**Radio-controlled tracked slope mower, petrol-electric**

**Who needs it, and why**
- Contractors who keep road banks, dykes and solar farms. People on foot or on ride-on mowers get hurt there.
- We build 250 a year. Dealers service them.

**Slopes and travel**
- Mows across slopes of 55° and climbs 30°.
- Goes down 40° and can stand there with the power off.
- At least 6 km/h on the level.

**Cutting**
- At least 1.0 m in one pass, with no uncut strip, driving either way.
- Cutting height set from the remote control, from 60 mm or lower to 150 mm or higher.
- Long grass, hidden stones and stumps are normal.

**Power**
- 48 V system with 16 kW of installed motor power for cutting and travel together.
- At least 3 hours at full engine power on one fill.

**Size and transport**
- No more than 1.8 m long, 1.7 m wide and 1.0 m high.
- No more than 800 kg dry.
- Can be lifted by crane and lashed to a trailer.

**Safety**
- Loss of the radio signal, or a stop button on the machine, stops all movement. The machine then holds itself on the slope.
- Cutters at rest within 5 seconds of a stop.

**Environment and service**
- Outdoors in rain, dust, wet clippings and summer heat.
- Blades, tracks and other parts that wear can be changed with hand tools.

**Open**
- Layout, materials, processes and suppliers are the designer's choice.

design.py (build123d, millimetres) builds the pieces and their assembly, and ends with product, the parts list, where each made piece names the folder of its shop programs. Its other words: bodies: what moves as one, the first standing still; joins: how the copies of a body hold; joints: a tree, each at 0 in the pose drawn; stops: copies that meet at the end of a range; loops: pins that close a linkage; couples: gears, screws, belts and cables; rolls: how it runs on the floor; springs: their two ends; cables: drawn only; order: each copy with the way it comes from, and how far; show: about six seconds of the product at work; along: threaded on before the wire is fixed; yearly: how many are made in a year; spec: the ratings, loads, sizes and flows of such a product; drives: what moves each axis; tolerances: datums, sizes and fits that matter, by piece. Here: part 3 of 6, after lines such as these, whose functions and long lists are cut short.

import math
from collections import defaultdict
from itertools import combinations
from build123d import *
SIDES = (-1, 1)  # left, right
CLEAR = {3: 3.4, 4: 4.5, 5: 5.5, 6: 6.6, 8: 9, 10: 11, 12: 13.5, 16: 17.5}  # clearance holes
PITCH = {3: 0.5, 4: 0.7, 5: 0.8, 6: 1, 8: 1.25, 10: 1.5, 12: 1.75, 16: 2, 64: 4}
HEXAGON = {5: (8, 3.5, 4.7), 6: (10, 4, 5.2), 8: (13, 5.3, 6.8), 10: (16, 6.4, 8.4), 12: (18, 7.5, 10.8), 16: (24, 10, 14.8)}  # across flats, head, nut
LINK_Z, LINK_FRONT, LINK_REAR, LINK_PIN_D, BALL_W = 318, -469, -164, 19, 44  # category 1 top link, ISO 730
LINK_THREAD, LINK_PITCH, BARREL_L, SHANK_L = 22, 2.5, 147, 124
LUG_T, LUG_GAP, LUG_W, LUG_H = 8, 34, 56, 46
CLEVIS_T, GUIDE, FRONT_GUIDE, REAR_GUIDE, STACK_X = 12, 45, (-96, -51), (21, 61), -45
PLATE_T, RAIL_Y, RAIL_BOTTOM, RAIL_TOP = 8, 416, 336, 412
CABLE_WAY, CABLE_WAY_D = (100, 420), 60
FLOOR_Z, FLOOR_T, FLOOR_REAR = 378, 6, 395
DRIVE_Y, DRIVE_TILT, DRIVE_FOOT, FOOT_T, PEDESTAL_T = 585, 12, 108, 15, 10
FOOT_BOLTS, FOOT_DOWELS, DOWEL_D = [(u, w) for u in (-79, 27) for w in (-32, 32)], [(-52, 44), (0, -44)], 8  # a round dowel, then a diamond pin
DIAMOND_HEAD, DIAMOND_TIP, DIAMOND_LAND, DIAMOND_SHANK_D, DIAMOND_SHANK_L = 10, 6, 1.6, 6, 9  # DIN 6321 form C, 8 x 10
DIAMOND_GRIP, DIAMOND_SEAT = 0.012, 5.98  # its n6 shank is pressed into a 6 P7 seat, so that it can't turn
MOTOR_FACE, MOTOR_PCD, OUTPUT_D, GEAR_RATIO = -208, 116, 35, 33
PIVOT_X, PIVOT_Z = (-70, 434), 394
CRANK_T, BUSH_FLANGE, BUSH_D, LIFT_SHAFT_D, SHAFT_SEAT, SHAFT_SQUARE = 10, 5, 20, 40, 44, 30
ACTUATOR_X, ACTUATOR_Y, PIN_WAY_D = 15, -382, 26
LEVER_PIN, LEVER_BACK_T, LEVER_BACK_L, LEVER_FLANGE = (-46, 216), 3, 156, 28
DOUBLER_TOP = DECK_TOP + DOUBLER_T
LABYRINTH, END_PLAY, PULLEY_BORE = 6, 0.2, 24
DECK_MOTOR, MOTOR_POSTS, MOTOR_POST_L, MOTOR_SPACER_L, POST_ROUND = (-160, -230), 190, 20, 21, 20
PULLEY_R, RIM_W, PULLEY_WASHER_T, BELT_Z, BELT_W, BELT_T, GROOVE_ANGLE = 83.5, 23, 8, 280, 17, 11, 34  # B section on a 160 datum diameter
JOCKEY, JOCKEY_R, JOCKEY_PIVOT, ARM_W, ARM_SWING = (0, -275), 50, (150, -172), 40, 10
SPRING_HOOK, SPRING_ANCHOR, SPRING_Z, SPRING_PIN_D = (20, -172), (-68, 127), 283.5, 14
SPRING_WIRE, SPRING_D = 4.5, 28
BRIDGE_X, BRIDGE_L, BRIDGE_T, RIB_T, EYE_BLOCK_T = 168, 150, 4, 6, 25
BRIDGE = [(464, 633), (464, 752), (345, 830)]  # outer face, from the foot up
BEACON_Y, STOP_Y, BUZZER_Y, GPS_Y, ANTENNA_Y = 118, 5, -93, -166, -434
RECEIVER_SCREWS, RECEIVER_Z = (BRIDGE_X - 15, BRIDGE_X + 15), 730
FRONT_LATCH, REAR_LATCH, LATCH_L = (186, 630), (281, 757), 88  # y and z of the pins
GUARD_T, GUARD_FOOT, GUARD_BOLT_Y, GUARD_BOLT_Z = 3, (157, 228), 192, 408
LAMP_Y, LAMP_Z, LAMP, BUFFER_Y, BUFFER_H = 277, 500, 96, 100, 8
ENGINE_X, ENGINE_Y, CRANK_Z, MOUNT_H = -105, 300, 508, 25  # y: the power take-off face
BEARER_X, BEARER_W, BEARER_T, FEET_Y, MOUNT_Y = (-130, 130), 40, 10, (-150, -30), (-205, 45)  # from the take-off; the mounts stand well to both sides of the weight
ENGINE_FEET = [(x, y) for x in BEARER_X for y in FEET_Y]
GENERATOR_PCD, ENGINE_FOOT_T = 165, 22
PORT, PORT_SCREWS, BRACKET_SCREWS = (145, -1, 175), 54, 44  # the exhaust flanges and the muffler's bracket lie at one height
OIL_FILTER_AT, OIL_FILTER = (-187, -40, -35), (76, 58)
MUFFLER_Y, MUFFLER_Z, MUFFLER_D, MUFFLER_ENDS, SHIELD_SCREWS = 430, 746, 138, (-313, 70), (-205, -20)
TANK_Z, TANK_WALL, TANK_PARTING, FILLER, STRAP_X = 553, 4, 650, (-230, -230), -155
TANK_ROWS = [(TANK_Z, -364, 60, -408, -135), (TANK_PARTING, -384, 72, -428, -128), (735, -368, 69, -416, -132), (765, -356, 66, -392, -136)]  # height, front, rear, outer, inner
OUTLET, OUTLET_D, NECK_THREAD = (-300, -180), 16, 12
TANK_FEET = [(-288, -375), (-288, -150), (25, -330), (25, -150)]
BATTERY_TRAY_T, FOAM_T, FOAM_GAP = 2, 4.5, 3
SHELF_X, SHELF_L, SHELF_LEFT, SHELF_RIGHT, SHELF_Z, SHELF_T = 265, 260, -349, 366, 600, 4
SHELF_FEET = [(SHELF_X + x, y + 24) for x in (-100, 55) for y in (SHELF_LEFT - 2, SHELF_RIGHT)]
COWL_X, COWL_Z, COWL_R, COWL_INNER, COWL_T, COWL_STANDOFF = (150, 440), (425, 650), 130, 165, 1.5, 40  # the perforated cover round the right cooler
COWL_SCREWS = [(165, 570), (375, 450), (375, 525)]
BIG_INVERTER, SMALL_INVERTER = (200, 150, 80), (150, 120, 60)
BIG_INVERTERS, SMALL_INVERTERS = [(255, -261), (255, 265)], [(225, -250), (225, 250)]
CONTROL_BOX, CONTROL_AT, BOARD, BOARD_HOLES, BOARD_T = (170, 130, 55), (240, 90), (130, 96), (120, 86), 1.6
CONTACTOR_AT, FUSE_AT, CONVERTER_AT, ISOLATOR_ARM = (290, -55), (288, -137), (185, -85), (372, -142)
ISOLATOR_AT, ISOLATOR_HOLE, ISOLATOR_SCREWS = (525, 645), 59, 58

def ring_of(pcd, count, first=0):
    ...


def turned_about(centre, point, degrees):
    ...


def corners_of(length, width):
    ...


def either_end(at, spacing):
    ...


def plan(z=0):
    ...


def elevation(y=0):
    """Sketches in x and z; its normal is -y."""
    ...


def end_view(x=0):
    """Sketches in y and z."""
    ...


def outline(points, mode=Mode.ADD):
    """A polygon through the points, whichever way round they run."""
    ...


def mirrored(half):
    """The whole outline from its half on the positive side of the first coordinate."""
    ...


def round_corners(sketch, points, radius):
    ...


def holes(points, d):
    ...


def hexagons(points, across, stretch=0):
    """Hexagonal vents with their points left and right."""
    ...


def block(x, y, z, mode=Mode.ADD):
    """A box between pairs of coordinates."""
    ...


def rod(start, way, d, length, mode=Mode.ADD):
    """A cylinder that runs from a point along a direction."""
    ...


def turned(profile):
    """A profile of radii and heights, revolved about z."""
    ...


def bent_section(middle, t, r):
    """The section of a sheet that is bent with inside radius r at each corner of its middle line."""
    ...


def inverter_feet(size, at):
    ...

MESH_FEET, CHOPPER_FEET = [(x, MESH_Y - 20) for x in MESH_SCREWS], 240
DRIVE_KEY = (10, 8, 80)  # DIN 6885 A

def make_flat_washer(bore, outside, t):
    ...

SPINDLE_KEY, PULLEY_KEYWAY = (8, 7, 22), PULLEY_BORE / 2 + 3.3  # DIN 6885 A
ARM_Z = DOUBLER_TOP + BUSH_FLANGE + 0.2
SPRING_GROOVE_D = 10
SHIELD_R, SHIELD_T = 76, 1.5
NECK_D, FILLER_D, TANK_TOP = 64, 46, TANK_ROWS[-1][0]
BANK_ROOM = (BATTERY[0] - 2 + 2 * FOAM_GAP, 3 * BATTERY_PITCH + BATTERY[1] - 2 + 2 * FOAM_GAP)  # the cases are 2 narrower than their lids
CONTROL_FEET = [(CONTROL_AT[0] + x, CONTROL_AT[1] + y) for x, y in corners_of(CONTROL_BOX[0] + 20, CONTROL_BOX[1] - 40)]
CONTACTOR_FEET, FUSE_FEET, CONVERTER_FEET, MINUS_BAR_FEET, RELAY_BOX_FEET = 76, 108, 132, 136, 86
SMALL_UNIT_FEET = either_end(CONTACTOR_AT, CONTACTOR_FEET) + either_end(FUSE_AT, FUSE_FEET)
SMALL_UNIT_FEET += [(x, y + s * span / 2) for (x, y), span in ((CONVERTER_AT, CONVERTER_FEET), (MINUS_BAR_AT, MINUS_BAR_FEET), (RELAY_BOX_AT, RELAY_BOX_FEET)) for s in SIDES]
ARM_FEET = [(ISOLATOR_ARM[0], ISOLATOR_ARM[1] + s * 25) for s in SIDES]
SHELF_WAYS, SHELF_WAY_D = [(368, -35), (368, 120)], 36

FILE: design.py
def make_electrics_shelf():
    """Aluminium: the two big inverters' heat passes through it to the coolers below."""
    with BuildPart() as shelf:
        left, right, low, high = SHELF_LEFT + SHELF_T / 2, SHELF_RIGHT - SHELF_T / 2, FLOOR_Z + SHELF_T / 2, SHELF_Z - SHELF_T / 2
        line = [(SHELF_LEFT + 36, low), (left, low), (left, high), (right, high), (right, low), (SHELF_RIGHT + 42, low)]
        extrude(end_view(SHELF_X) * bent_section(line, SHELF_T, 5), SHELF_L / 2, both=True)
        with BuildSketch(plan(SHELF_Z)):
            with Locations(*[p for at in BIG_INVERTERS for p in inverter_feet(BIG_INVERTER, at)], *CONTROL_FEET, *SMALL_UNIT_FEET, *ARM_FEET):
                Circle(CLEAR[6] / 2)
            with Locations(*SHELF_WAYS):
                Circle(SHELF_WAY_D / 2)
        extrude(amount=-SHELF_T, mode=Mode.SUBTRACT)
        with BuildSketch(elevation()):
            with Locations((200, 480), (310, 480)):
                RectangleRounded(84, 100, 20)
        extrude(amount=SHELF_RIGHT, both=True, mode=Mode.SUBTRACT)
        for p in SHELF_FEET:
            rod((*p, FLOOR_Z), (0, 0, 1), CLEAR[6], SHELF_T, Mode.SUBTRACT)
        for x, z in COWL_SCREWS:
            rod((x, SHELF_RIGHT, z), (0, -1, 0), CLEAR[6], SHELF_T, Mode.SUBTRACT)
    return shelf.part


COWL_Y, COWL_AXIS = SHELF_RIGHT + COWL_STANDOFF, (COWL_X[1] - COWL_R, COWL_Z[1] - COWL_R)
COWL_CELL, COWL_WRAP, COWL_LIP = 11, 64, 346  # the band is whole for so many degrees; beyond, a lip passes the inverter


def make_cooler_cover():
    """The perforated band, rolled over the rear of the shelf: the cooler's and the chopper's air leaves through it."""
    (front, rear), (bottom, top), half = COWL_X, COWL_Z, COWL_T / 2
    pitch = COWL_CELL + 3.5
    rows = [Pos(rear, 0, COWL_AXIS[1] - pitch * (k + 0.75)) * Rot(0, 90, 0) for k in range(4)][::-1]
    rows += [Pos(COWL_AXIS[0], 0, COWL_AXIS[1]) * Rot(0, 90 - math.degrees(pitch * (k + 0.75) / COWL_R), 0) * Pos(0, 0, COWL_R) for k in range(9)]
    with BuildPart() as band:
        extrude(elevation(COWL_INNER) * bent_section([(rear - half, bottom), (rear - half, top - half), (front, top - half)], COWL_T, COWL_R - COWL_T), COWL_Y - COWL_INNER, dir=(0, 1, 0))
        with BuildSketch(elevation(COWL_LIP)):
            outline([COWL_AXIS, turned_about(COWL_AXIS, (2 * COWL_R, 0), COWL_WRAP), (front, COWL_AXIS[1] + 2 * COWL_R), (front, COWL_AXIS[1])])
        extrude(amount=COWL_LIP - COWL_INNER, mode=Mode.SUBTRACT)
        for n, row in enumerate(rows):
            cells = hexagons([(0, COWL_INNER + 18 + 16 * (k + n % 2 / 2)) for k in range(13)], COWL_CELL)
            extrude(row * Pos(0, 0, 1) * cells, 4, dir=toward(row, DOWN), mode=Mode.SUBTRACT)
    return band.part


def make_cooler_cover_side():
    """Closes the band's outer end, with three slanting slots and a field of small holes."""
    (front, rear), (bottom, top) = COWL_X, COWL_Z
    cells = [(190 + 11 * k, 450 + 13 * (row + k % 2 / 2)) for k in range(13) for row in range(11)]
    with BuildPart() as side:
        with BuildSketch(elevation(COWL_Y)) as face:
            outline([(front, bottom), (rear, bottom), (rear, top), (front, top)])
            round_corners(face, [(rear, top)], COWL_R)
            for at, length in (((378, 586), 46), ((352, 578), 58), ((322, 576), 72)):
                with Locations(at):
                    SlotOverall(length, 8, rotation=130, mode=Mode.SUBTRACT)
            add(hexagons([(x, z) for x, z in cells if x + 0.8 * z < 758], 9), mode=Mode.SUBTRACT)
            holes(COWL_SCREWS, CLEAR[6])
        extrude(amount=-COWL_T)
    return side.part


def make_switch_arm():
    """Brings the main switch up to the rear guard's window."""
    (x, y), (face, z) = ISOLATOR_ARM, ISOLATOR_AT
    with BuildPart() as arm:
        extrude(elevation(y) * bent_section([(x - 15, SHELF_Z + 1.5), (face - 1.5, SHELF_Z + 1.5), (face - 1.5, z + 40)], 3, 3), 40, both=True)
        for p in ARM_FEET:
            rod((*p, SHELF_Z), (0, 0, 1), CLEAR[6], 3, Mode.SUBTRACT)
        rod((face, y, z), (-1, 0, 0), ISOLATOR_HOLE, 3, Mode.SUBTRACT)
        for u, v in corners_of(ISOLATOR_SCREWS, ISOLATOR_SCREWS):
            rod((face, y + u, z + v), (-1, 0, 0), CLEAR[5], 3, Mode.SUBTRACT)
    return arm.part


def make_control_board():
    with BuildPart() as board:
        with BuildSketch():
            Rectangle(*BOARD)
            holes(corners_of(*BOARD_HOLES), 3.2)
        extrude(amount=BOARD_T)
    return board.part


# ---------------------------------------------------------------- bought: fasteners and bearings

def hexagon_prism(across, z, height):
    with BuildSketch(plan(z)) as hexagon:
        RegularPolygon(across / 2, 6, major_radius=False)
    extrude(hexagon.sketch, height)


def make_bolt(d, length):
    with BuildPart() as bolt:
        hexagon_prism(HEXAGON[d][0], 0, HEXAGON[d][1])
        rod((0, 0, 0), (0, 0, -1), d, length)
    return bolt.part


def make_round_screw(head, d, length):
    with BuildPart() as screw:
        add(turned([(0, -length), (d / 2, -length), *head, (0, head[-1][1])]))
        with BuildSketch(plan(head[-1][1])):
            RegularPolygon(0.3 * d, 6, major_radius=False)
        extrude(amount=-0.35 * d, mode=Mode.SUBTRACT)
    return screw.part


def make_cap_screw(d, length):
    r = HEXAGON[d][0] / 2
    return make_round_screw([(d / 2, 0), (r, 0), (r, 0.9 * d), (r - 0.1 * d, d)], d, length)


def make_button_screw(d, length):
    r = {5: 4.75, 6: 5.25, 8: 7}[d]
    return make_round_screw([(d / 2, 0), (r, 0), (r, 0.08 * d), (0.75 * r, 0.38 * d), (0.4 * d, 0.55 * d)], d, length)


def make_sunk_screw(d, length):
    return make_round_screw([(d / 2, -0.62 * d), (1.12 * d, 0)], d, length)


def make_pan_screw(d, length):
    r = {3: 2.8, 4: 4}[d]
    return make_round_screw([(d / 2, 0), (r, 0), (r, 0.35 * d), (0.55 * d, 0.78 * d)], d, length)


def make_lock_nut(d):
    across, _, height = HEXAGON[d]
    with BuildPart() as nut:
        hexagon_prism(across, 0, height)
        add(turned([(0, height), (0.47 * across, height), (0.4 * across, height + 0.3 * d), (0, height + 0.3 * d)]))
        Hole(d / 2)
    return nut.part


FLANGE_NUT = 26, 12, 16  # M12: flange, top of the hexagon, top of the locking collar


def make_flange_nut():
    (flange, hexagon, top), across = FLANGE_NUT, HEXAGON[12][0]
    with BuildPart() as nut:
        hexagon_prism(across, 0, hexagon)
        add(turned([(0, 0), (flange / 2, 0), (flange / 2, 2), (0.47 * across, 4), (0.47 * across, hexagon), (0.4 * across, top), (0, top)]))
        Hole(6)
    return nut.part


def make_thin_nut(d, across, height):
    with BuildPart() as nut:
        hexagon_prism(across, 0, height)
        Hole(d / 2)
    return nut.part


STANDOFF_THREADS = [{"male": False, "d": 6, "pitch": PITCH[6], "from": [0, 0, a], "to": [0, 0, b]} for a, b in ((0, 12), (COWL_STANDOFF, COWL_STANDOFF - 12))]


def make_standoff():
    with BuildPart() as standoff:
        with BuildSketch():
            RegularPolygon(HEXAGON[6][0] / 2, 6, major_radius=False)
        extrude(amount=COWL_STANDOFF)
        tap_all(STANDOFF_THREADS)
    return standoff.part


def make_tie_rod(d, length):
    return turned([(0, 0), (d / 2, 0), (d / 2, -length), (0, -length)])


def make_dowel(d, length):
    r, end = d / 2, d / 10
    return turned([(0, 0), (r - end, 0), (r, end), (r, length - end), (r - end, length), (0, length)])


def make_diamond_pin():
    """Stands on its shoulder at z = 0. It bears on two narrow lands along y and is relieved along x."""
    r, shank, end = DOWEL_D / 2, (DIAMOND_SHANK_D + DIAMOND_GRIP) / 2, DIAMOND_SHANK_D / 10
    tip, land = r - DIAMOND_TIP * math.tan(math.radians(15)), DIAMOND_LAND / 2
    corner = math.sqrt(r ** 2 - land ** 2)
    with BuildPart() as pin:
        add(turned([(0, 0), (r, 0), (r, DIAMOND_HEAD - DIAMOND_TIP), (tip, DIAMOND_HEAD), (0, DIAMOND_HEAD)]))
        with BuildSketch():
            outline(mirrored([(land, -r - 1), (land, -corner), (land + corner * math.tan(math.radians(30)), 0), (land, corner), (land, r + 1)]))
        extrude(amount=DIAMOND_HEAD, mode=Mode.INTERSECT)
        add(turned([(0, 0), (shank, 0), (shank, end - DIAMOND_SHANK_L), (shank - end, -DIAMOND_SHANK_L), (0, -DIAMOND_SHANK_L)]))
    return pin.part


def make_inner_ring(size):
    return make_flat_washer(size[0], size[0] + 8.6, size[2])


def make_outer_ring(size):
    return make_flat_washer(size[0] + 9.2, size[1], size[2])


def make_key(size):
    with BuildPart() as key:
        with BuildSketch():
            SlotOverall(size[2], size[0])
        extrude(amount=size[1])
    return key.part


def make_eye_bolt(d, collar, outside, inside, shank):
    """DIN 580; the ring lies in the xz plane."""
    with BuildPart() as eye:
        with Locations(Plane.XZ.shift_origin((0, 0, outside / 2 - 1))):
            Torus((outside + inside) / 4, (outside - inside) / 4)
        split(bisect_by=plan(1))
        add(turned([(0, -shank), (d / 2, -shank), (d / 2, 0), (collar / 2, 0), (collar / 2, 4), (collar / 2 - 7, 11), (0, 11)]))
    return eye.part


def thread(d, start, way, depth, male=False, pitch=None):
    return {"male": male, "d": d, "pitch": pitch or PITCH[d], "from": list(start), "to": list(Vector(start) + Vector(way) * depth)}


def tap_all(threads):
    ways = [(t, Vector(t["to"]) - Vector(t["from"])) for t in threads if not t["male"]]
    add([Solid.make_cylinder(t["d"] / 2, way.length, Plane(t["from"], z_dir=way)) for t, way in ways], mode=Mode.SUBTRACT)


# ---------------------------------------------------------------- bought: keyed plugs and their sockets

PLUGS = {"Angle plug": (12, 1, 15, 25), "Signal plug": (23, 1, 27, 46), "Phase plug": (20, 1, 25, 46), "Motor plug": (40, 1.5, 46, 52)}  # thread, pitch, outside, length
SOCKET_L, ELBOW = 8, (18, 22)  # the angle plug's outlet: how far out, and how far aside


def add_sockets(sockets):
    """sockets: (plug, point, direction). Each is a threaded barrel with a key in its mouth."""
    for plug, point, way in sockets:
        d = PLUGS[plug][0]
        rod(point, way, d, SOCKET_L)
        with BuildSketch(Plane(point, z_dir=way).offset(SOCKET_L)) as mouth:
            Circle(d / 2 - 2)
            with Locations((d / 2 - 2, 0)):
                Rectangle(d / 5, d / 8, mode=Mode.SUBTRACT)
        extrude(mouth.sketch, -5, mode=Mode.SUBTRACT)


def socket_threads(sockets):
    return [thread(PLUGS[plug][0], point, way, SOCKET_L, True, PLUGS[plug][1]) for plug, point, way in sockets]


def make_plug(name):
    """Drawn in one with its coupling nut, which bears on z = 0."""
    d, _, outside, length = PLUGS[name]
    r, nut = outside / 2, SOCKET_L + 3
    with BuildPart() as plug:
        add(turned([(d / 2, 0), (r, 0), (r, nut), (r - 1, nut + 1), (r - 1, length - 2), (r - 3, length), (0, length), (0, SOCKET_L + 1), (d / 2, SOCKET_L + 1)]))
        if name == "Angle plug":
            rod((0, 0, ELBOW[0]), (1, 0, 0), 10, ELBOW[1])
    return plug.part


# ---------------------------------------------------------------- bought: track drive

GEARBOX_HALF, MOTOR_L, MOTOR_W, MOTOR_SHAFT_D = 60, 150, 140, 24
INPUT_COLLAR = -140
MOTOR_SOCKETS = [(plug, (MOTOR_FACE - back, MOTOR_W / 2, 0), (0, 1, 0)) for plug, back in (("Motor plug", 40), ("Signal plug", 88))]
MOTOR_THREADS = [thread(8, (MOTOR_FACE, *p), (-1, 0, 0), 18) for p in ring_of(MOTOR_PCD, 4, 45)]

def make_gearbox():
    """Helical bevel gearbox: the output is along y through the origin, the input along x. It has a foot below and an upright mounting flange behind."""
    nose, flange, cap = -137, (45, 63), (-42, -52)
    with BuildPart() as case:
        for x, width, low, high, r in ((nose, 100, -50, 50, 48), (-85, 102, -58, 54, 30), (-30, 102, -74, 56, 20), (flange[0], 102, -66, 54, 16)):
            with BuildSketch(end_view(x)):
                with Locations((0, (low + high) / 2)):
                    RectangleRounded(width, high - low, r)
        loft(ruled=True)
        block((-104, flange[0]), (-18, 18), (-DRIVE_FOOT, -40))
        with BuildSketch(plan(-DRIVE_FOOT)):
            with Locations(((flange[1] - 112) / 2, 0)):
                RectangleRounded(flange[1] + 112, 2 * GEARBOX_HALF, 8)
        extrude(amount=FOOT_T)
        with BuildSketch(end_view(flange[0])) as upright:
            outline(mirrored([(GEARBOX_HALF - 1, 2 - DRIVE_FOOT), (GEARBOX_HALF - 1, 64), (32, 64), (26, 57)]))
            round_corners(upright, [(s * (GEARBOX_HALF - 1), 64) for s in SIDES], 6)
        extrude(amount=flange[1] - flange[0] - 1)
        with BuildSketch(end_view(flange[1] - 1)):
            with Locations((0, -14)):
                RectangleRounded(92, 104, 14)
        extrude(amount=4)  # inspection cover
        for y, z in [(s * 36, z) for s in SIDES for z in (-54, -14, 26)]:
            rod((flange[1], y, z), (1, 0, 0), 10, 8)
        for y, z in [(s * 47, z) for s in SIDES for z in (52, -80)]:
            rod((flange[0], y, z), (1, 0, 0), CLEAR[10], flange[1] - flange[0], Mode.SUBTRACT)
        rod((0, -GEARBOX_HALF, 0), (0, 1, 0), 96, 2 * GEARBOX_HALF)
        rod((cap[0], -56, cap[1]), (0, 1, 0), 52, 112)
        for z in (-27, -9, 9, 27):
            with BuildSketch(plan(z - 2)):
                outline([(x, s * y) for s in SIDES for x, y in ((-134, 36), (-112, 56), (-40, 57))[::s]])
            extrude(amount=4)
        for y in (-24, 0, 24):
            with BuildSketch(elevation(y + 2)):
                outline([(nose, 30), (nose, 53), (-100, 60), (flange[0], 60), (flange[0], 30)])
            extrude(amount=4)
        block((-122, -100), (-57, 57), (-70, -48))  # pad for the oil plugs
        rod((-111, -60, -59), (0, 1, 0), 12, 120)
        for x, z in ring_of(78, 6):
            rod((x, -GEARBOX_HALF - 3, z), (0, 1, 0), 10, 2 * GEARBOX_HALF + 6)  # cover screws
        for s in SIDES:
            rod((cap[0], s * 56, cap[1]), (0, -s, 0), 40, 6, Mode.SUBTRACT)  # bearing caps
        length = nose - MOTOR_FACE
        add(Plane((MOTOR_FACE, 0, 0), z_dir=(1, 0, 0)) * turned([(0, 0), (69, 0), (69, 12), (46, 12), (42, 50), (62, 50), (62, 59), (65, 59), (65, length), (0, length)]))
        for angle in range(0, 360, 45):
            with BuildSketch(Plane.XY.rotated((angle + 22.5, 0, 0))):
                outline([(MOTOR_FACE + 12, 40), (MOTOR_FACE + 12, 66), (MOTOR_FACE + 50, 58), (MOTOR_FACE + 50, 40)])
            extrude(amount=2, both=True)
        for p in ring_of(MOTOR_PCD, 4, 45):
            rod((MOTOR_FACE, *p), (1, 0, 0), CLEAR[8], 12, Mode.SUBTRACT)
            rod((MOTOR_FACE + 12, *p), (1, 0, 0), 20, length - 12, Mode.SUBTRACT)
        for p in FOOT_BOLTS:
            rod((*p, -DRIVE_FOOT), (0, 0, 1), CLEAR[10], FOOT_T, Mode.SUBTRACT)
        for p in FOOT_DOWELS:
            rod((*p, -DRIVE_FOOT), (0, 0, 1), DOWEL_D + 0.05, FOOT_T - 2, Mode.SUBTRACT)
        rod((0, -GEARBOX_HALF, 0), (0, 1, 0), 50.1, 2 * GEARBOX_HALF, Mode.SUBTRACT)
        rod((MOTOR_FACE, 0, 0), (1, 0, 0), 40.1, -MOTOR_FACE, Mode.SUBTRACT)
        rod((INPUT_COLLAR - 0.1, 0, 0), (1, 0, 0), 56.2, 20.2, Mode.SUBTRACT)
    return case.part


def make_gearbox_output():
    end = [(25, GEARBOX_HALF + 0.1), (29, GEARBOX_HALF + 0.1), (29, 62), (OUTPUT_D / 2, 62)]
    with BuildPart() as sleeve:
        add(turned(end + [(r, -z) for r, z in end[::-1]]))
        block((-DRIVE_KEY[0] / 2, DRIVE_KEY[0] / 2), (0, OUTPUT_D / 2 + 3.3), (-62, 62), Mode.SUBTRACT)
    return sleeve.part


def make_gearbox_input():
    with BuildPart() as sleeve:
        rod((MOTOR_FACE + 1, 0, 0), (1, 0, 0), 40, -MOTOR_FACE - 27)
        rod((INPUT_COLLAR, 0, 0), (1, 0, 0), 56, 20)
        rod((MOTOR_FACE, 0, 0), (1, 0, 0), MOTOR_SHAFT_D, 52, Mode.SUBTRACT)
        block((MOTOR_FACE, MOTOR_FACE + 52), (-4, 4), (0, 15.3), Mode.SUBTRACT)
    return sleeve.part


def ribbed_square(size, corner, ribs):
    """The section of an extruded motor case: a square with its corners cut off and ribbed."""
    with BuildSketch() as section:
        Rectangle(size, size)
        chamfer(section.vertices(), corner)
        with PolarLocations((size - corner) / math.sqrt(2), 4, 45):
            with GridLocations(1, 1.3 * corner / ribs, 1, ribs):
                Rectangle(5, 3, mode=Mode.SUBTRACT)
    return section.sketch


def make_track_motor():
    """With its spring-applied brake and encoder cap, in the gearbox's axes."""
    back = MOTOR_FACE - MOTOR_L
    with BuildPart() as motor:
        extrude(end_view(back + 8) * ribbed_square(MOTOR_W, 36, 7), MOTOR_L - 16, dir=(1, 0, 0))
        for x in (back, MOTOR_FACE - 8):
            with BuildSketch(end_view(x)) as shield:
                Rectangle(MOTOR_W, MOTOR_W)
                chamfer(shield.vertices(), 36)
            extrude(amount=8)
        add(Plane((back, 0, 0), z_dir=(-1, 0, 0)) * turned([(0, 0), (56, 0), (56, 10), (51, 12), (51, 34), (47, 38), (24, 38), (24, 58), (21, 61), (0, 61)]))
        for p in ring_of(76, 3, 90):
            rod((back - 38, *p), (-1, 0, 0), 10, 6)
        for p in ring_of(128, 4, 45):
            rod((back, *p), (-1, 0, 0), 10, 5)
        add_sockets(MOTOR_SOCKETS)
        tap_all(MOTOR_THREADS)
        rod((MOTOR_FACE, 0, 0), (-1, 0, 0), 30.1, MOTOR_L, Mode.SUBTRACT)
        rod((MOTOR_FACE - 24, 0, 0), (-1, 0, 0), 72, 104, Mode.SUBTRACT)
    return motor.part


def make_track_rotor():
    with BuildPart() as rotor:
        rod((MOTOR_FACE + 1, 0, 0), (-1, 0, 0), 30, MOTOR_L + 0.9)
        rod((MOTOR_FACE - 26, 0, 0), (-1, 0, 0), 70, 100)
        rod((MOTOR_FACE, 0, 0), (1, 0, 0), MOTOR_SHAFT_D, 50)
        block((MOTOR_FACE + 6, MOTOR_FACE + 46), (-4, 4), (0, 15))
    return rotor.part


LINK_MIDDLE, SHANK_ROOT = (LINK_FRONT + LINK_REAR) / 2, 46
BARREL_THREADS = [thread(LINK_THREAD, (s * BARREL_L / 2, 0, 0), (-s, 0, 0), BARREL_L / 2 - 8, pitch=LINK_PITCH) for s in SIDES]
SHANK_THREADS = [thread(LINK_THREAD, (SHANK_ROOT, 0, 0), (1, 0, 0), SHANK_L - SHANK_ROOT, True, LINK_PITCH)]


def make_turnbuckle():
    """The barrel with its tommy bar, along x. The front eye has a right-hand thread, the rear one a left-hand thread."""
    half = [(17, 26), (14, 38), (14, BARREL_L / 2), (0, BARREL_L / 2)]
    with BuildPart() as barrel:
        add(Plane.YZ * turned([(r, -z) for r, z in half[::-1]] + half))
        rod((0, 0, -30), (0, 0, 1), 10, 60)
        tap_all(BARREL_THREADS)
    return barrel.part


def make_turnbuckle_eye():
    """Its pin is the y axis; the ball has the width of ISO 730 category 1."""
    with BuildPart() as eye:
        add(Plane.YZ * turned([(0, 20), (17, 20), (17, 36), (LINK_THREAD / 2, SHANK_ROOT), (LINK_THREAD / 2, SHANK_L), (0, SHANK_L)]))
        rod((0, -11, 0), (0, 1, 0), 54, 22)
        rod((0, -BALL_W / 2, 0), (0, 1, 0), 30, BALL_W)
        rod((0, -BALL_W, 0), (0, 1, 0), LINK_PIN_D + 0.3, 2 * BALL_W, Mode.SUBTRACT)
    return eye.part


DISCS = 10  # the 20 discs are drawn in pairs


def make_spring_stack():
    length = REAR_GUIDE[0] - STACK_X
    rim = [(r, length * (k + f) / DISCS) for k in range(DISCS) for r, f in ((22, 0), (25, 0.2), (25, 0.8))]
    return turned([(12.7, 0), *rim, (22, length), (12.7, length)])


# ---------------------------------------------------------------- bought: deck

ACTUATOR_BASE = Vector(ACTUATOR_X, ACTUATOR_Y, FLOOR_Z + LUG_H)
ACTUATOR_TIP = Vector(PIVOT_X[1] + LEVER_PIN[0], ACTUATOR_Y, PIVOT_Z + LEVER_PIN[1])
ACTUATOR_L = (ACTUATOR_TIP - ACTUATOR_BASE).length
ACTUATOR_SOCKETS, ACTUATOR_W, RAM_L = [("Signal plug", (84, 0, -28), (0, 0, -1))], 54, 250


def actuator_eye(x):
    rod((x, 0.5 - LUG_GAP / 2, 0), (0, 1, 0), 36, LUG_GAP - 1)
    rod((x, -LUG_GAP, 0), (0, 1, 0), LINK_PIN_D + 0.2, 2 * LUG_GAP, Mode.SUBTRACT)


def make_actuator():
    """The eye at the origin is pinned to the lever; the motor lies along the tube, on its underside."""
    with BuildPart() as case:
        block((12, 60), (-14, 14), (-14, 14))
        with BuildSketch(end_view(58)):
            with Locations((0, 27)):
                RectangleRounded(ACTUATOR_W, 110, 14)
        extrude(amount=52)
        rod((110, 0, 0), (1, 0, 0), 46, 170)
        rod((110, 0, 54), (1, 0, 0), ACTUATOR_W - 2, 80)
        add_sockets(ACTUATOR_SOCKETS)
        rod((62, 0, 0), (1, 0, 0), 28.1, 218, Mode.SUBTRACT)
        actuator_eye(0)
    return case.part


def make_actuator_rod():
    with BuildPart() as ram:
        rod((ACTUATOR_L - 10, 0, 0), (-1, 0, 0), 28, RAM_L - 10)
        actuator_eye(ACTUATOR_L)
    return ram.part


MOTOR_FLANGE_Z, MOTOR_FLANGE_T, DECK_MOTOR_H, DECK_MOTOR_W = DOUBLER_TOP + MOTOR_POST_L + MOTOR_SPACER_L, 12, 190, 180
PHASE_PITCH = 30
DECK_SOCKETS = [("Signal plug", (PHASE_PITCH / 2, DECK_MOTOR_W / 2, 126), (0, 1, 0))] + [("Phase plug", (k * PHASE_PITCH, DECK_MOTOR_W / 2, 160), (0, 1, 0)) for k in (-1, 0, 1)]


def make_deck_motor():
    """Its spring-applied brake lies above the rotor, under the lid's dome."""
    with BuildPart() as motor:
        with BuildSketch():
            RectangleRounded(MOTOR_POSTS + 22, MOTOR_POSTS + 22, 11)
            holes(corners_of(MOTOR_POSTS, MOTOR_POSTS), CLEAR[10])
        extrude(amount=MOTOR_FLANGE_T)
        extrude(plan(MOTOR_FLANGE_T) * ribbed_square(DECK_MOTOR_W, 42, 8), DECK_MOTOR_H - MOTOR_FLANGE_T - 10, dir=(0, 0, 1))
        with BuildSketch(plan(DECK_MOTOR_H - 10)) as lid:
            Rectangle(DECK_MOTOR_W, DECK_MOTOR_W)
            chamfer(lid.vertices(), 42)
        extrude(amount=10)
        rod((0, 0, DECK_MOTOR_H), (0, 0, 1), 150, 8)
        add_sockets(DECK_SOCKETS)
        rod((0, 0, 0), (0, 0, 1), 33.1, 160, Mode.SUBTRACT)
        rod((0, 0, 24), (0, 0, 1), 98, 114, Mode.SUBTRACT)
    return motor.part


ROTOR_END = BELT_Z - RIM_W / 2 + 1 - MOTOR_FLANGE_Z
ROTOR_THREADS = [thread(10, (0, 0, ROTOR_END), (0, 0, 1), 24)]


def make_deck_rotor():
    shoulder = ROTOR_END - 1 + RIM_W
    with BuildPart() as rotor:
        add(turned([(0, ROTOR_END), (PULLEY_BORE / 2, ROTOR_END), (PULLEY_BORE / 2, shoulder), (16.5, shoulder), (16.5, 26), (48, 26), (48, 136), (16.5, 136), (16.5, 159.9), (0, 159.9)]))
        block((-4, 4), (8, PULLEY_KEYWAY - 0.3), (ROTOR_END + 1, shoulder - 1))
        tap_all(ROTOR_THREADS)
    return rotor.part


JOCKEY_BASE, JOCKEY_H = ARM_Z + CRANK_T, 28


def make_jockey_hub():
    return turned([(5.25, 0), (13, 0), (13, 1.7), (10, 1.7), (10, 24), (12, 24), (12, JOCKEY_H), (5.25, JOCKEY_H)])


def make_jockey_wheel():
    middle = BELT_Z - JOCKEY_BASE
    side = [(10.05, 11), (JOCKEY_R + 5, 11), (JOCKEY_R + 5, 10.2), (JOCKEY_R, 9.5)]
    return turned([(r, middle - z) for r, z in side] + [(r, middle + z) for r, z in side[::-1]])


SPRING_SPAN = math.dist(SPRING_HOOK, SPRING_ANCHOR)


def make_jockey_spring():
    """Drawn stretched, along z from the middle of one pin to the other, with its coils as a tube."""
    outer, inner, mean = SPRING_D / 2, SPRING_D / 2 - SPRING_WIRE, (SPRING_D - SPRING_WIRE) / 2
    loop = inner - SPRING_GROOVE_D / 2
    with BuildPart() as spring:
        add(turned([(inner, loop + 17), (outer, loop + 17), (outer, SPRING_SPAN - loop - 17), (inner, SPRING_SPAN - loop - 17)]))
        for z, s in ((loop, 1), (SPRING_SPAN - loop, -1)):
            with Locations(Plane.XZ.shift_origin((0, 0, z))):
                Torus(mean, SPRING_WIRE / 2)
            rod((mean, 0, z), (0, 0, s), SPRING_WIRE - 0.1, 19)
    return spring.part


# ---------------------------------------------------------------- bought: power unit

ENGINE_BASE = FLOOR_Z + MOUNT_H + BEARER_T - CRANK_Z
PORTS = [(s * PORT[0], PORT[1]) for s in SIDES]
MUFFLER_BOLTS = [p for at in PORTS for p in either_end(at, PORT_SCREWS)] + either_end((0, PORT[1]), BRACKET_SCREWS)
FILTER_STUD = 20, 1.5, 12  # thread, pitch, length
ENGINE_THREADS = [thread(8, (x, 0, z), (0, -1, 0), 22) for x, z in ring_of(GENERATOR_PCD, 4, 45)] + [thread(8, (*p, PORT[2]), (0, 0, -1), 17) for p in MUFFLER_BOLTS]
ENGINE_THREADS += [thread(8, (*p, ENGINE_BASE), (0, 0, 1), 19) for p in ENGINE_FEET]
ENGINE_SOCKETS = [("Signal plug", (201, -220, 90), (0, 0, 1))]
EARTH_STUD = (-138, -90, ENGINE_BASE + ENGINE_FOOT_T + 12)  # its top
MOUNT_THREADS = [thread(8, (0, 0, 0), (0, 0, 1), 11), thread(8, (0, 0, MOUNT_H), (0, 0, -1), 11)]


def make_engine():
    """90 degree V-twin; the crankshaft runs along y and leaves the case at the origin. The cylinder is drawn along z, with x across the machine."""
    with BuildPart() as cylinder:
        rod((0, 0, 90), (0, 0, 1), 88, 100)
        with Locations(*[(0, 0, 126 + 9 * k) for k in range(6)]):
            Cylinder(56, 3)
        with BuildSketch(plan(178)):
            RectangleRounded(96, 78, 16)
        extrude(amount=44)
        with BuildSketch(*[plan(178 + 9 * k) for k in range(5)]):
            RectangleRounded(128, 108, 18)
        extrude(amount=3.5)
        with BuildSketch(plan(222)):
            RectangleRounded(112, 90, 20)
        extrude(amount=5)
        with BuildSketch(plan(227)):
            RectangleRounded(96, 74, 22)
        extrude(amount=20)  # rocker cover
        fillet(cylinder.faces().sort_by(Axis.Z)[-1].edges(), 9)
        for x, y in corners_of(94, 72):
            rod((x, y, 227), (0, 0, 1), 9, 6)
        for y in (-20, 20):
            rod((-50, y, 100), (0, 0, 1), 14, 82)  # push rod tubes
    with BuildPart() as engine:
        with BuildSketch(elevation()) as case:
            outline(mirrored([(100, ENGINE_BASE + 10), (108, 20), (78, 105), (40, 150)]))
            fillet(case.vertices(), 20)
        extrude(amount=180)
        for x, z in [(s * x, z) for s in SIDES for x, z in ((70, 108), (42, 138))]:
            rod((x, -30, z), (0, 1, 0), 20, 30)
            rod((x, 0, z), (0, 1, 0), 12, 6)  # the crankcase cover's bolts
        block((-148, 148), (-168, -12), (ENGINE_BASE, ENGINE_BASE + ENGINE_FOOT_T))
        for s in SIDES:
            rod((s * 165, -60, 122), (s, 0, -0.6), 17, 48)  # spark plug cap
        for x, y in PORTS:
            rod((x, -60, PORT[2] - 22), (0, 1, 0), 36, 60 + y)
            rod((x, y, PORT[2]), (0, 0, -1), 38, 41)
        with BuildSketch(plan(PORT[2])):
            with Locations(*PORTS):
                SlotOverall(PORT_SCREWS + 20, 20)
            with Locations((0, PORT[1] - 6)):
                RectangleRounded(BRACKET_SCREWS + 22, 36, 8)
        extrude(amount=-27)
        with BuildSketch(elevation(-180)) as shroud:
            outline(mirrored([(105, ENGINE_BASE), (165, 20), (190, 150), (110, 215)]))
            fillet(shroud.vertices(), 35)
        extrude(amount=85)
        rod((0, -265, 30), (0, -1, 0), 210, 14)
        block((-45, 45), (-190, -60), (120, 240))
        rod((-120, -110, 195), (1, 0, 0), 34, 240)  # intake manifold
        with BuildSketch(plan(235)):
            with Locations((-8, -130)):
                RectangleRounded(240, 215, 40)
        extrude(amount=68)
        with BuildSketch(plan(303)):
            with Locations((-8, -130)):
                RectangleRounded(240, 215, 40)
        extrude(amount=16, taper=50)
        x, y, z = OIL_FILTER_AT
        add(Pos(x, y, z) * turned([(0, -FILTER_STUD[2]), (FILTER_STUD[0] / 2, -FILTER_STUD[2]), (FILTER_STUD[0] / 2, 0), (38, 0), (38, 12), (22, 22), (22, 40), (0, 40)]))  # oil filter head
        block((x + 10, -100), (y - 17, y + 17), (z + 18, z + 52))
        rod((x + 27, y + 17, z + 36), (0, 1, 0), 20, 14)
        add(Pos(x + 27, y, z + 52) * turned([(0, 0), (10, 0), (10, 14), (6, 14), (6, 42), (0, 42)]))  # oil pressure switch
        with BuildSketch(plan(140)):
            with Locations((-210, -4)):
                RectangleRounded(46, 34, 6)
        extrude(amount=90)  # vapour canister
        block((-200, -172), (-45, -15), (150, 172))
        rod((-210, -4, 140), (0, 0, -1), 15, 28)
        rod((140, -180, -15), (0, 1, 0), 70, 120)  # starter
        rod((138, -150, 34), (0, 1, 0), 36, 70)  # its solenoid
        block((160, 218), (-245, -195), (30, ENGINE_SOCKETS[0][1][2]))  # control unit
        add_sockets(ENGINE_SOCKETS)
        rod(EARTH_STUD, (0, 0, -1), 12, 12)
        rod((0, 0, 0), (0, -1, 0), 40.1, 240, Mode.SUBTRACT)
        rod((0, -205, 0), (0, -1, 0), 176, 34, Mode.SUBTRACT)
        add([Plane((0, -85, 0), x_dir=(0, 1, 0), z_dir=(s, 0, 1)) * cylinder.part for s in SIDES])
        tap_all(ENGINE_THREADS)
    return engine.part


def make_oil_filter():
    """z = 0 is its gasket."""
    r, length, bore = OIL_FILTER[0] / 2, OIL_FILTER[1], FILTER_STUD[0] / 2
    return turned([(bore, 0), (r, 0), (r, -6), (r - 1.5, -7), (r - 1.5, 7 - length), (r - 8, -length), (0, -length), (0, -FILTER_STUD[2] - 3), (bore, -FILTER_STUD[2] - 3)])


def make_crankshaft():
    with BuildPart() as shaft:
        rod((0, 2, 0), (0, -1, 0), 40, 241.9)
        rod((0, -207, 0), (0, -1, 0), 170, 30)  # flywheel
        rod((0, 0, 0), (0, 1, 0), 28.6, 80)  # 1 1/8 inch keyed take-off
        block((-3.2, 3.2), (10, 75), (0, 17))
    return shaft.part


GENERATOR_L, TERMINAL_BOX = 92, 118
GENERATOR_SOCKETS = [("Phase plug", (TERMINAL_BOX, GENERATOR_L / 2, 10 + k * PHASE_PITCH), (1, 0, 0)) for k in (1, 0, -1)]


def make_generator():
    with BuildPart() as stator:
        add(Plane((0, 0, 0), z_dir=(0, 1, 0)) * turned([(45.05, 0), (97, 0), (97, GENERATOR_L - 12), (85, GENERATOR_L), (0, GENERATOR_L), (0, 84), (45.05, 84)]))
        block((75, TERMINAL_BOX), (28, 64), (-38, 58))
        add_sockets(GENERATOR_SOCKETS)
        for x, z in ring_of(GENERATOR_PCD, 4, 45):
            rod((x, 0, z), (0, 1, 0), CLEAR[8], 15, Mode.SUBTRACT)
            rod((x, 15, z), (0, 1, 0), 16, GENERATOR_L, Mode.SUBTRACT)
    return stator.part


def make_generator_rotor():
    with BuildPart() as rotor:
        rod((0, 2, 0), (0, 1, 0), 90, 81.9)
        rod((0, 0, 0), (0, 1, 0), 28.6, 90, Mode.SUBTRACT)
        block((-3.2, 3.2), (0, 90), (0, 17.3), Mode.SUBTRACT)
    return rotor.part


def make_engine_mount():
    with BuildPart() as mount:
        rod((0, 0, 0), (0, 0, 1), 40, MOUNT_H)
        tap_all(MOUNT_THREADS)
    return mount.part


FLANGE_T = 6
MUFFLER_THREADS = [thread(6, (x, 0, SHIELD_R), (0, 0, -1), 12) for x in SHIELD_SCREWS]


def make_muffler():
    """With both header pipes, the tail pipe and a bracket that carries it on the crankcase; its axis is the x axis."""
    (front, rear), r = MUFFLER_ENDS, MUFFLER_D / 2
    port_y, port_z = ENGINE_Y + PORT[1] - MUFFLER_Y, CRANK_Z + PORT[2] - MUFFLER_Z
    with BuildPart() as muffler:
        add(Plane.YZ * turned([(0, front), (30, front + 2), (r - 6, front + 14), (r + 2, front + 16), (r + 2, front + 20), (r, front + 20), (r, rear - 20), (r + 2, rear - 20), (r + 2, rear - 16), (r - 6, rear - 14), (30, rear - 2), (0, rear)]))
        for s in SIDES:
            x = ENGINE_X + s * PORT[0]
            with BuildLine(end_view(x)):
                FilletPolyline((port_y, port_z), (port_y, -28), (-40, -28), radius=24)
            with BuildSketch(Plane((x, port_y, port_z))):
                Circle(14)
            sweep()
        with BuildSketch(plan(port_z)):
            with Locations(*[(ENGINE_X + x, port_y) for x, _ in PORTS]):
                SlotOverall(PORT_SCREWS + 22, 36)
            with Locations((ENGINE_X, port_y - 12)):
                Rectangle(BRACKET_SCREWS + 26, -port_y, align=(Align.CENTER, Align.MIN))
            holes([(ENGINE_X + x, port_y) for x, _ in MUFFLER_BOLTS], CLEAR[8])
        extrude(amount=FLANGE_T)
        with BuildSketch(end_view(ENGINE_X)):
            outline([(port_y - 8, port_z + FLANGE_T), (-30, port_z + FLANGE_T), (-60, -20)])
        extrude(amount=2, both=True)
        with BuildLine(plan(14)):
            FilletPolyline((front + 10, -10), (front - 42, -10), (front - 42, 42), radius=28)
        with BuildSketch(Plane((front + 10, -10, 14), z_dir=(1, 0, 0))):
            Circle(17)
        sweep()
        rod((front - 42, 42, 14), (0, -1, 0), 30, 20, Mode.SUBTRACT)
        for x in SHIELD_SCREWS:
            rod((x, 0, r - 3), (0, 0, 1), 16, SHIELD_R - r + 3)
        tap_all(MUFFLER_THREADS)
    return muffler.part


def make_filler_cap():
    """z = 0 is its gasket, which bears on the neck's rim."""
    r = NECK_D / 2
    with BuildPart() as cap:
        add(turned([(0, 0), (r, 0), (r, -NECK_THREAD), (r + 5, -NECK_THREAD), (r + 5, 8), (r + 2, 11), (0, 11)]))
        with Locations((0, 0, -2)):
            with PolarLocations(r + 5, 12):
                Cylinder(2, 20)
    return cap.part


OUTLET_STEM, OUTLET_RISE, OUTLET_BARB = 9, 12, 28


def make_outlet_grommet():
    """z = 0 is the tank's outer face. The elbow's stem spreads it, which squeezes its wall by a seventh."""
    r, bore = OUTLET_D / 2 + 0.3, OUTLET_STEM / 2 - 0.3
    return turned([(bore, 3), (r + 3, 3), (r + 3, 0), (r, 0), (r, -TANK_WALL), (r + 1.2, -TANK_WALL), (r - 1, -TANK_WALL - 4), (bore, -TANK_WALL - 4)])


def make_fuel_outlet():
    """An elbow for the engine's hose; its weighted pick-up follows the petrol on a slope."""
    r, low = OUTLET_STEM / 2, TANK_Z + TANK_WALL + 8 - TANK_TOP
    with BuildPart() as outlet:
        add(turned([(0, low), (r, low), (r, low + 30), (3, low + 30), (3, -14), (r, -12), (r, 3), (8, 3), (8, OUTLET_RISE + 6), (0, OUTLET_RISE + 6)]))
        rod((0, 0, OUTLET_RISE), (0, 1, 0), 7, OUTLET_BARB)
        rod((0, 0, low), (0, 0, 1), 4, OUTLET_RISE - low + 3, Mode.SUBTRACT)
        rod((0, 0, OUTLET_RISE), (0, 1, 0), 3.5, OUTLET_BARB, Mode.SUBTRACT)
    return outlet.part


def make_tank_strap():
    rows = [(TANK_Z - 3, *TANK_ROWS[0][3:]), *[(z, outer, inner) for z, _, _, outer, inner in TANK_ROWS[1:]]]
    tray = [TANK_FEET[0][1] - 15, TANK_FEET[-1][1] + 15]
    path = [(tray[0], rows[0][0]), (rows[0][1], TANK_Z), *[(outer, z) for z, outer, _ in rows[1:]], *[(inner, z) for z, _, inner in rows[:0:-1]], (tray[1], rows[0][0])]
    with BuildPart() as strap:
        with BuildSketch(end_view()):
            outline(path)
            offset(amount=1.2)
            outline(path, Mode.SUBTRACT)
        extrude(amount=12.5, both=True)
    return strap.part


# ---------------------------------------------------------------- bought: electrics and fittings

def battery_poles(size):
    return [Vector(15 - size[0] / 2, s * (size[1] / 2 - 18), size[2] - 4) for s in SIDES]


def pole_threads(size):
    return [thread(6, p, (0, 0, -1), 10) for p in battery_poles(size)]


def make_battery(size):
    length, width, height = size
    with BuildPart() as battery:
        with BuildSketch():
            RectangleRounded(length - 2, width - 2, 4)
        extrude(amount=height - 22)
        with BuildSketch(plan(height - 22)):
            RectangleRounded(length, width, 5)
        extrude(amount=22)
        fillet(battery.faces().sort_by(Axis.Z)[-1].edges(), 3)
        fillet(battery.faces().sort_by(Axis.Z)[0].edges(), 3.9)
        for s in SIDES:
            block((12 - length / 2, length / 2 - 12), (s * (width / 2 - 2.5), s * width / 2), (height * 0.3, height - 32), Mode.SUBTRACT)  # sunk panels
            block((s * (length / 2 - 2.5), s * length / 2), (12 - width / 2, width / 2 - 12), (height * 0.3, height - 32), Mode.SUBTRACT)
        block((length / 2 - 26, length / 2 - 8), (14 - width / 2, width / 2 - 14), (height - 1, height), Mode.SUBTRACT)  # valve cover
        for x, y, _ in battery_poles(size):
            block((x - 16, x + 14), (y - 19, y + 19), (height - 14, height), Mode.SUBTRACT)
            rod((x, y, height - 14), (0, 0, 1), 14, 10)
        tap_all(pole_threads(size))
    return battery.part


def make_battery_foam():
    """Lines the tray and takes up the cases' tolerance; drawn at its free thickness, which the batteries squeeze by a third."""
    with BuildPart() as foam:
        with BuildSketch(plan(8)):
            Rectangle(*BANK_ROOM)
            offset(amount=-FOAM_T, mode=Mode.SUBTRACT)
        extrude(amount=30)
    return foam.part


LUG_Z, FUSE_OUT, FUSE_LINK_T, FUSE_LUG_Z = 6.5, 32, 4, 23  # a lead's middle above its pole; the fuse's stud from the pole; a lead's middle on that stud


def make_pole_fuse():
    """A copper link is bolted on the plus pole. The cube fuse stands on its far end, round a stud that is insulated from link and cube alike, so all current passes through the fuse."""
    with BuildPart() as fuse:
        with BuildSketch():
            with Locations((0, -FUSE_OUT / 2)):
                RectangleRounded(22, FUSE_OUT + 22, 3)
            holes([(0, 0)], CLEAR[6])
        extrude(amount=FUSE_LINK_T)
        with BuildSketch(plan(FUSE_LINK_T)):
            with Locations((0, -FUSE_OUT)):
                RectangleRounded(22, 22, 3)
        extrude(amount=12)
        rod((0, -FUSE_OUT, FUSE_LINK_T), (0, 0, 1), 13, 24)
    return fuse.part


make_bank_fuse = make_control_fuse = make_pole_fuse


def make_fuse_boot():
    """Grips the fuse's link, and covers pole, fuse and lugs."""
    with BuildPart() as boot:
        for width, height, mode in ((27, 34, Mode.ADD), (21.6, 31, Mode.SUBTRACT)):
            with BuildSketch():
                with Locations((0, -FUSE_OUT / 2)):
                    RectangleRounded(width, FUSE_OUT + width, width / 2 - 8)
            extrude(amount=height, mode=mode)
        rod((0, 20, FUSE_LUG_Z), (0, -1, 0), 13.5, FUSE_OUT + 40, Mode.SUBTRACT)
        rod((0, 0, FUSE_LINK_T + LUG_Z), (-1, 0, 0), 8.5, 20, Mode.SUBTRACT)
    return boot.part


def make_pole_boot():
    """Grips a pole, and covers the lug and its bolt; the lead leaves along x."""
    with BuildPart() as boot:
        add(turned([(6.8, -9), (13, -9), (13, 16), (11, 18), (0, 18), (0, 15), (10, 15), (10, 0), (6.8, 0)]))
        rod((0, 0, LUG_Z), (1, 0, 0), 13.5, 20, Mode.SUBTRACT)
    return boot.part


def make_grommet(hole, panel):
    r, half = hole / 2, panel / 2
    return turned([(r - 4, -half - 3), (r, -half - 3), (r + 2, -half), (r, -half), (r, half), (r + 4, half), (r + 4, half + 3), (r - 4, half + 3)])


def make_large_grommet():
    return make_grommet(CABLE_WAY_D, PLATE_T)


def make_small_grommet():
    return make_grommet(SHELF_WAY_D, SHELF_T)


COOLER_THREADS = [thread(6, (*p, 0), (0, 0, -1), 12) for p in inverter_feet(BIG_INVERTER, (0, 0))]
COOLER_H, FAN_H = 45, 25

def make_inverter_cooler():
    """Hangs under the shelf, with its fan below; z = 0 is its machined base."""
    length, width, _ = BIG_INVERTER
    with BuildPart() as cooler:
        block((-length / 2, length / 2), (-width / 2, width / 2), (-14, 0))
        with Locations((0, 0, -COOLER_H / 2)):
            with GridLocations(1, 10, 1, 13):
                Box(length, 2.5, COOLER_H)
        with BuildSketch(plan(-COOLER_H)):
            RectangleRounded(120, 120, 6)
            holes([(0, 0)], 114)
            Circle(22)
            Rectangle(116, 5)
        extrude(amount=-FAN_H)
        tap_all(COOLER_THREADS)
    return cooler.part


def make_inverter(size):
    length, width, height = size
    with BuildPart() as inverter:
        with BuildSketch():
            RectangleRounded(length, width, 6)
            holes(inverter_feet(size, (0, 0)), CLEAR[6])
        extrude(amount=10)
        with BuildSketch(plan(10)):
            RectangleRounded(length - 44, width - 4, 8)
        extrude(amount=height - 22)
        for k in range(-2, 3):
            rod((length / 2 - 40, k * width / 6, height - 12), (0, 0, 1), 14, 12)  # B+, B-, U, V and W, each in its boot
        block((30 - length / 2, 52 - length / 2), (-22, 22), (height - 12, height - 2))  # signal socket
    return inverter.part


def make_footed_unit(size, spacing, studs):
    """Each stud is drawn in its insulating boot."""
    length, width, height = size
    with BuildPart() as unit:
        with BuildSketch():
            RectangleRounded(spacing + 16, 24, 6)
            holes(either_end((0, 0), spacing), CLEAR[6])
        extrude(amount=4)
        with BuildSketch():
            RectangleRounded(length, width, 8)
        extrude(amount=height)
        for p in studs:
            rod((*p, height), (0, 0, 1), 12, STUD_H)
    return unit.part


STUD_H, CONTACTOR, FUSE_BOX, CONVERTER, MINUS_BAR, RELAY_BOX = 12, (56, 56, 58), (88, 96, 30), (112, 76, 42), (114, 30, 26), (64, 38, 44)
CONTACTOR_STUDS = {"out": (-15, 0), "in": (15, 0)}
FUSE_STUDS = {"battery": (30, 34), "chopper": (0, 34), "drives": (-30, 34), "rectifier": (30, 0), "deck": (-30, 0), "converter": (-30, -34), "left": (0, -34), "right": (30, -34)}
CONVERTER_STUDS = {"48 V plus": (-40, -14), "48 V minus": (-40, 14), "12 V plus": (40, -14), "12 V minus": (40, 14)}
MINUS_STUDS = {"deck": (-44, 0), "bank": (-22, 0), "rectifier": (0, 0), "left": (22, 0), "right": (44, 0)}  # the converter's and the chopper's lugs share the last two
RELAY_STUDS = {"plus": (-20, -9), "minus": (-20, 9), "lift": (0, -9), "coil": (0, 9), "engine": (20, -9), "board": (20, 9)}


def make_contactor():
    return make_footed_unit(CONTACTOR, CONTACTOR_FEET, CONTACTOR_STUDS.values())


def make_fuse_box():
    return make_footed_unit(FUSE_BOX, FUSE_FEET, FUSE_STUDS.values())


def make_converter():
    return make_footed_unit(CONVERTER, CONVERTER_FEET, CONVERTER_STUDS.values())


def make_minus_bar():
    return make_footed_unit(MINUS_BAR, MINUS_BAR_FEET, MINUS_STUDS.values())


def make_relay_box():
    return make_footed_unit(RELAY_BOX, RELAY_BOX_FEET, RELAY_STUDS.values())


CHOPPER, CHOPPER_FOOT_T, CHOPPER_STUDS = (220, 100, 60), 5, {"plus": (80, -15), "minus": (80, 15)}


def make_chopper():
    """Its resistor lies in a finned case, and the steel floor takes its heat too."""
    length, width, height = CHOPPER
    with BuildPart() as chopper:
        with BuildSketch():
            RectangleRounded(CHOPPER_FEET + 18, width, 6)
            holes(either_end((0, 0), CHOPPER_FEET), CLEAR[6])
        extrude(amount=CHOPPER_FOOT_T)
        block((-length / 2, length / 2), (-width / 2, width / 2), (0, height))
        with Locations((-30, 0, height)):
            with GridLocations(1, 10, 1, 9):
                Box(length - 60, 6, 40, mode=Mode.SUBTRACT)
        for p in CHOPPER_STUDS.values():
            rod((*p, height), (0, 0, 1), 12, STUD_H)
    return chopper.part


BOX_WALL, BOARD_RISE = 3, 11
LID_SCREWS = corners_of(CONTROL_BOX[0] - 14, CONTROL_BOX[1] - 14)
BOX_THREADS = [thread(3, (*p, BOARD_RISE), (0, 0, -1), 7) for p in corners_of(*BOARD_HOLES)] + [thread(4, (*p, CONTROL_BOX[2]), (0, 0, -1), 12) for p in LID_SCREWS]
GLANDS, GLAND_Z = (-49, -31, 31, 49), 19  # each socket faces one of the board's terminals
BOX_SOCKETS = [("Angle plug", (x, s * CONTROL_BOX[1] / 2, GLAND_Z), (0, s, 0)) for s in SIDES for x in GLANDS]


def make_control_box():
    length, width, height = CONTROL_BOX
    with BuildPart() as box:
        with BuildSketch():
            RectangleRounded(length + 36, width - 20, 6)
            holes(corners_of(length + 20, width - 40), CLEAR[6])
        extrude(amount=BOX_WALL)
        with BuildSketch():
            RectangleRounded(length, width, 7)
        extrude(amount=height)
        with BuildSketch(plan(BOX_WALL)):
            RectangleRounded(length - 2 * BOX_WALL, width - 2 * BOX_WALL, 4)
            holes(LID_SCREWS, 12)
        extrude(amount=height, mode=Mode.SUBTRACT)
        for p in corners_of(*BOARD_HOLES):
            rod((*p, 0), (0, 0, 1), 7, BOARD_RISE)
        add_sockets(BOX_SOCKETS)
        tap_all(BOX_THREADS)
    return box.part


def make_control_lid():
    with BuildPart() as lid:
        with BuildSketch():
            RectangleRounded(*CONTROL_BOX[:2], 7)
            holes(LID_SCREWS, CLEAR[4])
        extrude(amount=4)
    return lid.part


def stem(d, length):
    return [(0, -length), (d / 2, -length), (d / 2, 0)]


SWITCH_FLANGE_T, SWITCH_DEPTH, SWITCH_STUD_L = 5, 40, 18
SWITCH_STUDS = [(-8, s * 16, 20) for s in SIDES] + [(16, s * 11, 12) for s in SIDES]  # M10 for 48 V and M6 for 12 V, in their boots


def make_main_switch():
    """z = 0 is the back of its flange."""
    with BuildPart() as switch:
        with BuildSketch():
            RectangleRounded(ISOLATOR_SCREWS + 14, ISOLATOR_SCREWS + 14, 7)
            holes(corners_of(ISOLATOR_SCREWS, ISOLATOR_SCREWS), CLEAR[5])
        extrude(amount=SWITCH_FLANGE_T)
        add(turned([*stem(ISOLATOR_HOLE - 1, SWITCH_DEPTH), (26, SWITCH_FLANGE_T), (26, 16), (9, 18), (9, 34), (0, 34)]))
        block((-6, 6), (-30, 30), (28, 46))
        for x, y, d in SWITCH_STUDS:
            rod((x, y, -SWITCH_DEPTH), (0, 0, -1), d, SWITCH_STUD_L)
    return switch.part


def make_stop_button():
    return turned([*stem(22, 42), (15, 0), (15, 8), (11, 8), (11, 14), (19, 15), (20, 22), (16, 26), (0, 27)])


def make_beacon_base():
    return turned([*stem(12, 16), (38, 0), (38, 25), (0, 25)])


def make_beacon_lens():
    return turned([(0, 25), (35, 25), (34, 41), (27, 48), (0, 50)])


def make_buzzer():
    return turned([*stem(12, 16), (25, 0), (25, 13), (22, 16), (0, 16)])


def make_gps_antenna():
    return turned([*stem(12, 16), (31, 0), (31, 16), (27, 23), (16, 26), (0, 27)])


RECEIVER_TOP, RECEIVER_T = 14, 38
RECEIVER_SOCKETS = [("Angle plug", (s * 12, RECEIVER_T, -20), (0, 1, 0)) for s in SIDES]  # bus and supply; stop relay
RECEIVER_THREADS = [thread(6, (x - BRIDGE_X, 0, 0), (0, 1, 0), 10) for x in RECEIVER_SCREWS] + [thread(8, (0, ANTENNA_Y + BRIDGE[0][0] - BRIDGE_T, RECEIVER_TOP), (0, 0, -1), 10)]


def make_receiver():
    with BuildPart() as receiver:
        block((-45, 45), (0, RECEIVER_T), (-44, RECEIVER_TOP))
        add_sockets(RECEIVER_SOCKETS)
        tap_all(RECEIVER_THREADS)
    return receiver.part


def make_antenna():
    return turned([*stem(8, 8), (5, 0), (5, 34), (4, 36), (4, 82), (2, 88), (2, 116), (3, 118), (3, 123), (0, 124)])


LAMP_FRONT, LAMP_STUD, LENS_RING = 10, -(GUARD_T + 18), 64
LAMP_FOOT = -LAMP / 2 - 8
LAMP_SOCKETS = [("Angle plug", (0, 0, LAMP_FRONT - 46), (0, 0, -1))]
LAMP_THREADS = [thread(8, (0, LAMP_FOOT, LAMP_STUD), (0, 1, 0), 14)]


def make_lamp():
    """z = 0 is the guard's outer face."""
    with BuildPart() as lamp:
        with BuildSketch(plan(LAMP_FRONT)):
            RectangleRounded(LAMP, LAMP, 12)
        extrude(amount=-20)
        with BuildSketch(plan(LAMP_FRONT - 20)):
            RectangleRounded(LAMP - 10, LAMP - 10, 12)
        extrude(amount=-26, taper=12)
        with BuildSketch(plan(LAMP_FRONT - 20)):
            with GridLocations(10, 0, 7, 1):
                Rectangle(3, LAMP - 6)
        extrude(amount=-26)  # cooling fins
        with BuildSketch(plan(LAMP_FRONT)):
            with PolarLocations(LAMP / 2, 2):
                SlotOverall(34, 5, rotation=90)
        extrude(amount=-20)  # bosses for the bezel's screws
        with BuildSketch(plan(LAMP_FRONT)):
            RectangleRounded(LAMP - 10, LAMP - 10, 8)
        extrude(amount=-3, mode=Mode.SUBTRACT)
        block((-14, 14), (LAMP_FOOT, 0), (LAMP_STUD - 12, LAMP_STUD + 12))
        add_sockets(LAMP_SOCKETS)
        tap_all(LAMP_THREADS)
    return lamp.part


def make_lamp_lens():
    """Nine optics: a ring of eight round one."""
    with BuildPart() as lens:
        with BuildSketch(plan(LAMP_FRONT - 3)):
            RectangleRounded(LAMP - 10, LAMP - 10, 8)
        extrude(amount=4)
        with Locations(plan(LAMP_FRONT + 1)):
            with Locations((0, 0), *ring_of(LENS_RING, 8, 22.5)):
                Cone(10.5, 8, 2, align=(Align.CENTER, Align.CENTER, Align.MIN))
                Cone(6, 2, 5, align=(Align.CENTER, Align.CENTER, Align.MIN))
    return lens.part


LATCH_OUT, LATCH_SCREWS = 14, 22


def latch_foot(height):
    """z = 0 lies on the panel, y runs up it."""
    with BuildSketch() as foot:
        RectangleRounded(2 * LATCH_SCREWS + 12, height, 4)
        holes(either_end((0, 0), 2 * LATCH_SCREWS), CLEAR[5])
    extrude(foot.sketch, 2)


def make_latch_bracket():
    with BuildPart() as bracket:
        latch_foot(20)
        for s in SIDES:
            block((s * 10.3, s * 13), (-9, 9), (0, LATCH_OUT))
            rod((s * 10.3, 0, LATCH_OUT), (s, 0, 0), 18, 2.7)
        rod((-15, 0, LATCH_OUT), (1, 0, 0), 6, 30)
    return bracket.part


def make_latch():
    """Rubber T-handle draw latch; it hangs from its pin, the x axis."""
    with BuildPart() as latch:
        rod((-10, 0, 0), (1, 0, 0), 17, 20)
        block((-8, 8), (-LATCH_L + 18, 0), (-4, 4))
        rod((0, -LATCH_L + 20, 0), (0, -1, 0), 9, 36)
        with Locations((0, -LATCH_L, 0)):
            Sphere(9)
        rod((-22, -LATCH_L - 18, 0), (1, 0, 0), 12, 44)
        rod((-10, 0, 0), (1, 0, 0), 6.2, 20, Mode.SUBTRACT)
    return latch.part


def make_latch_keeper():
    """A fork over the latch's ball."""
    with BuildPart() as keeper:
        latch_foot(26)
        block((-14, 14), (-19, -8), (0, 2))
        block((-14, 14), (-19, -16.5), (0, 38))
        block((-5.5, 5.5), (-20, -16), (12, 39), Mode.SUBTRACT)
    return keeper.part


STAY_ROD_L, STAY_TUBE_L = 305, 320
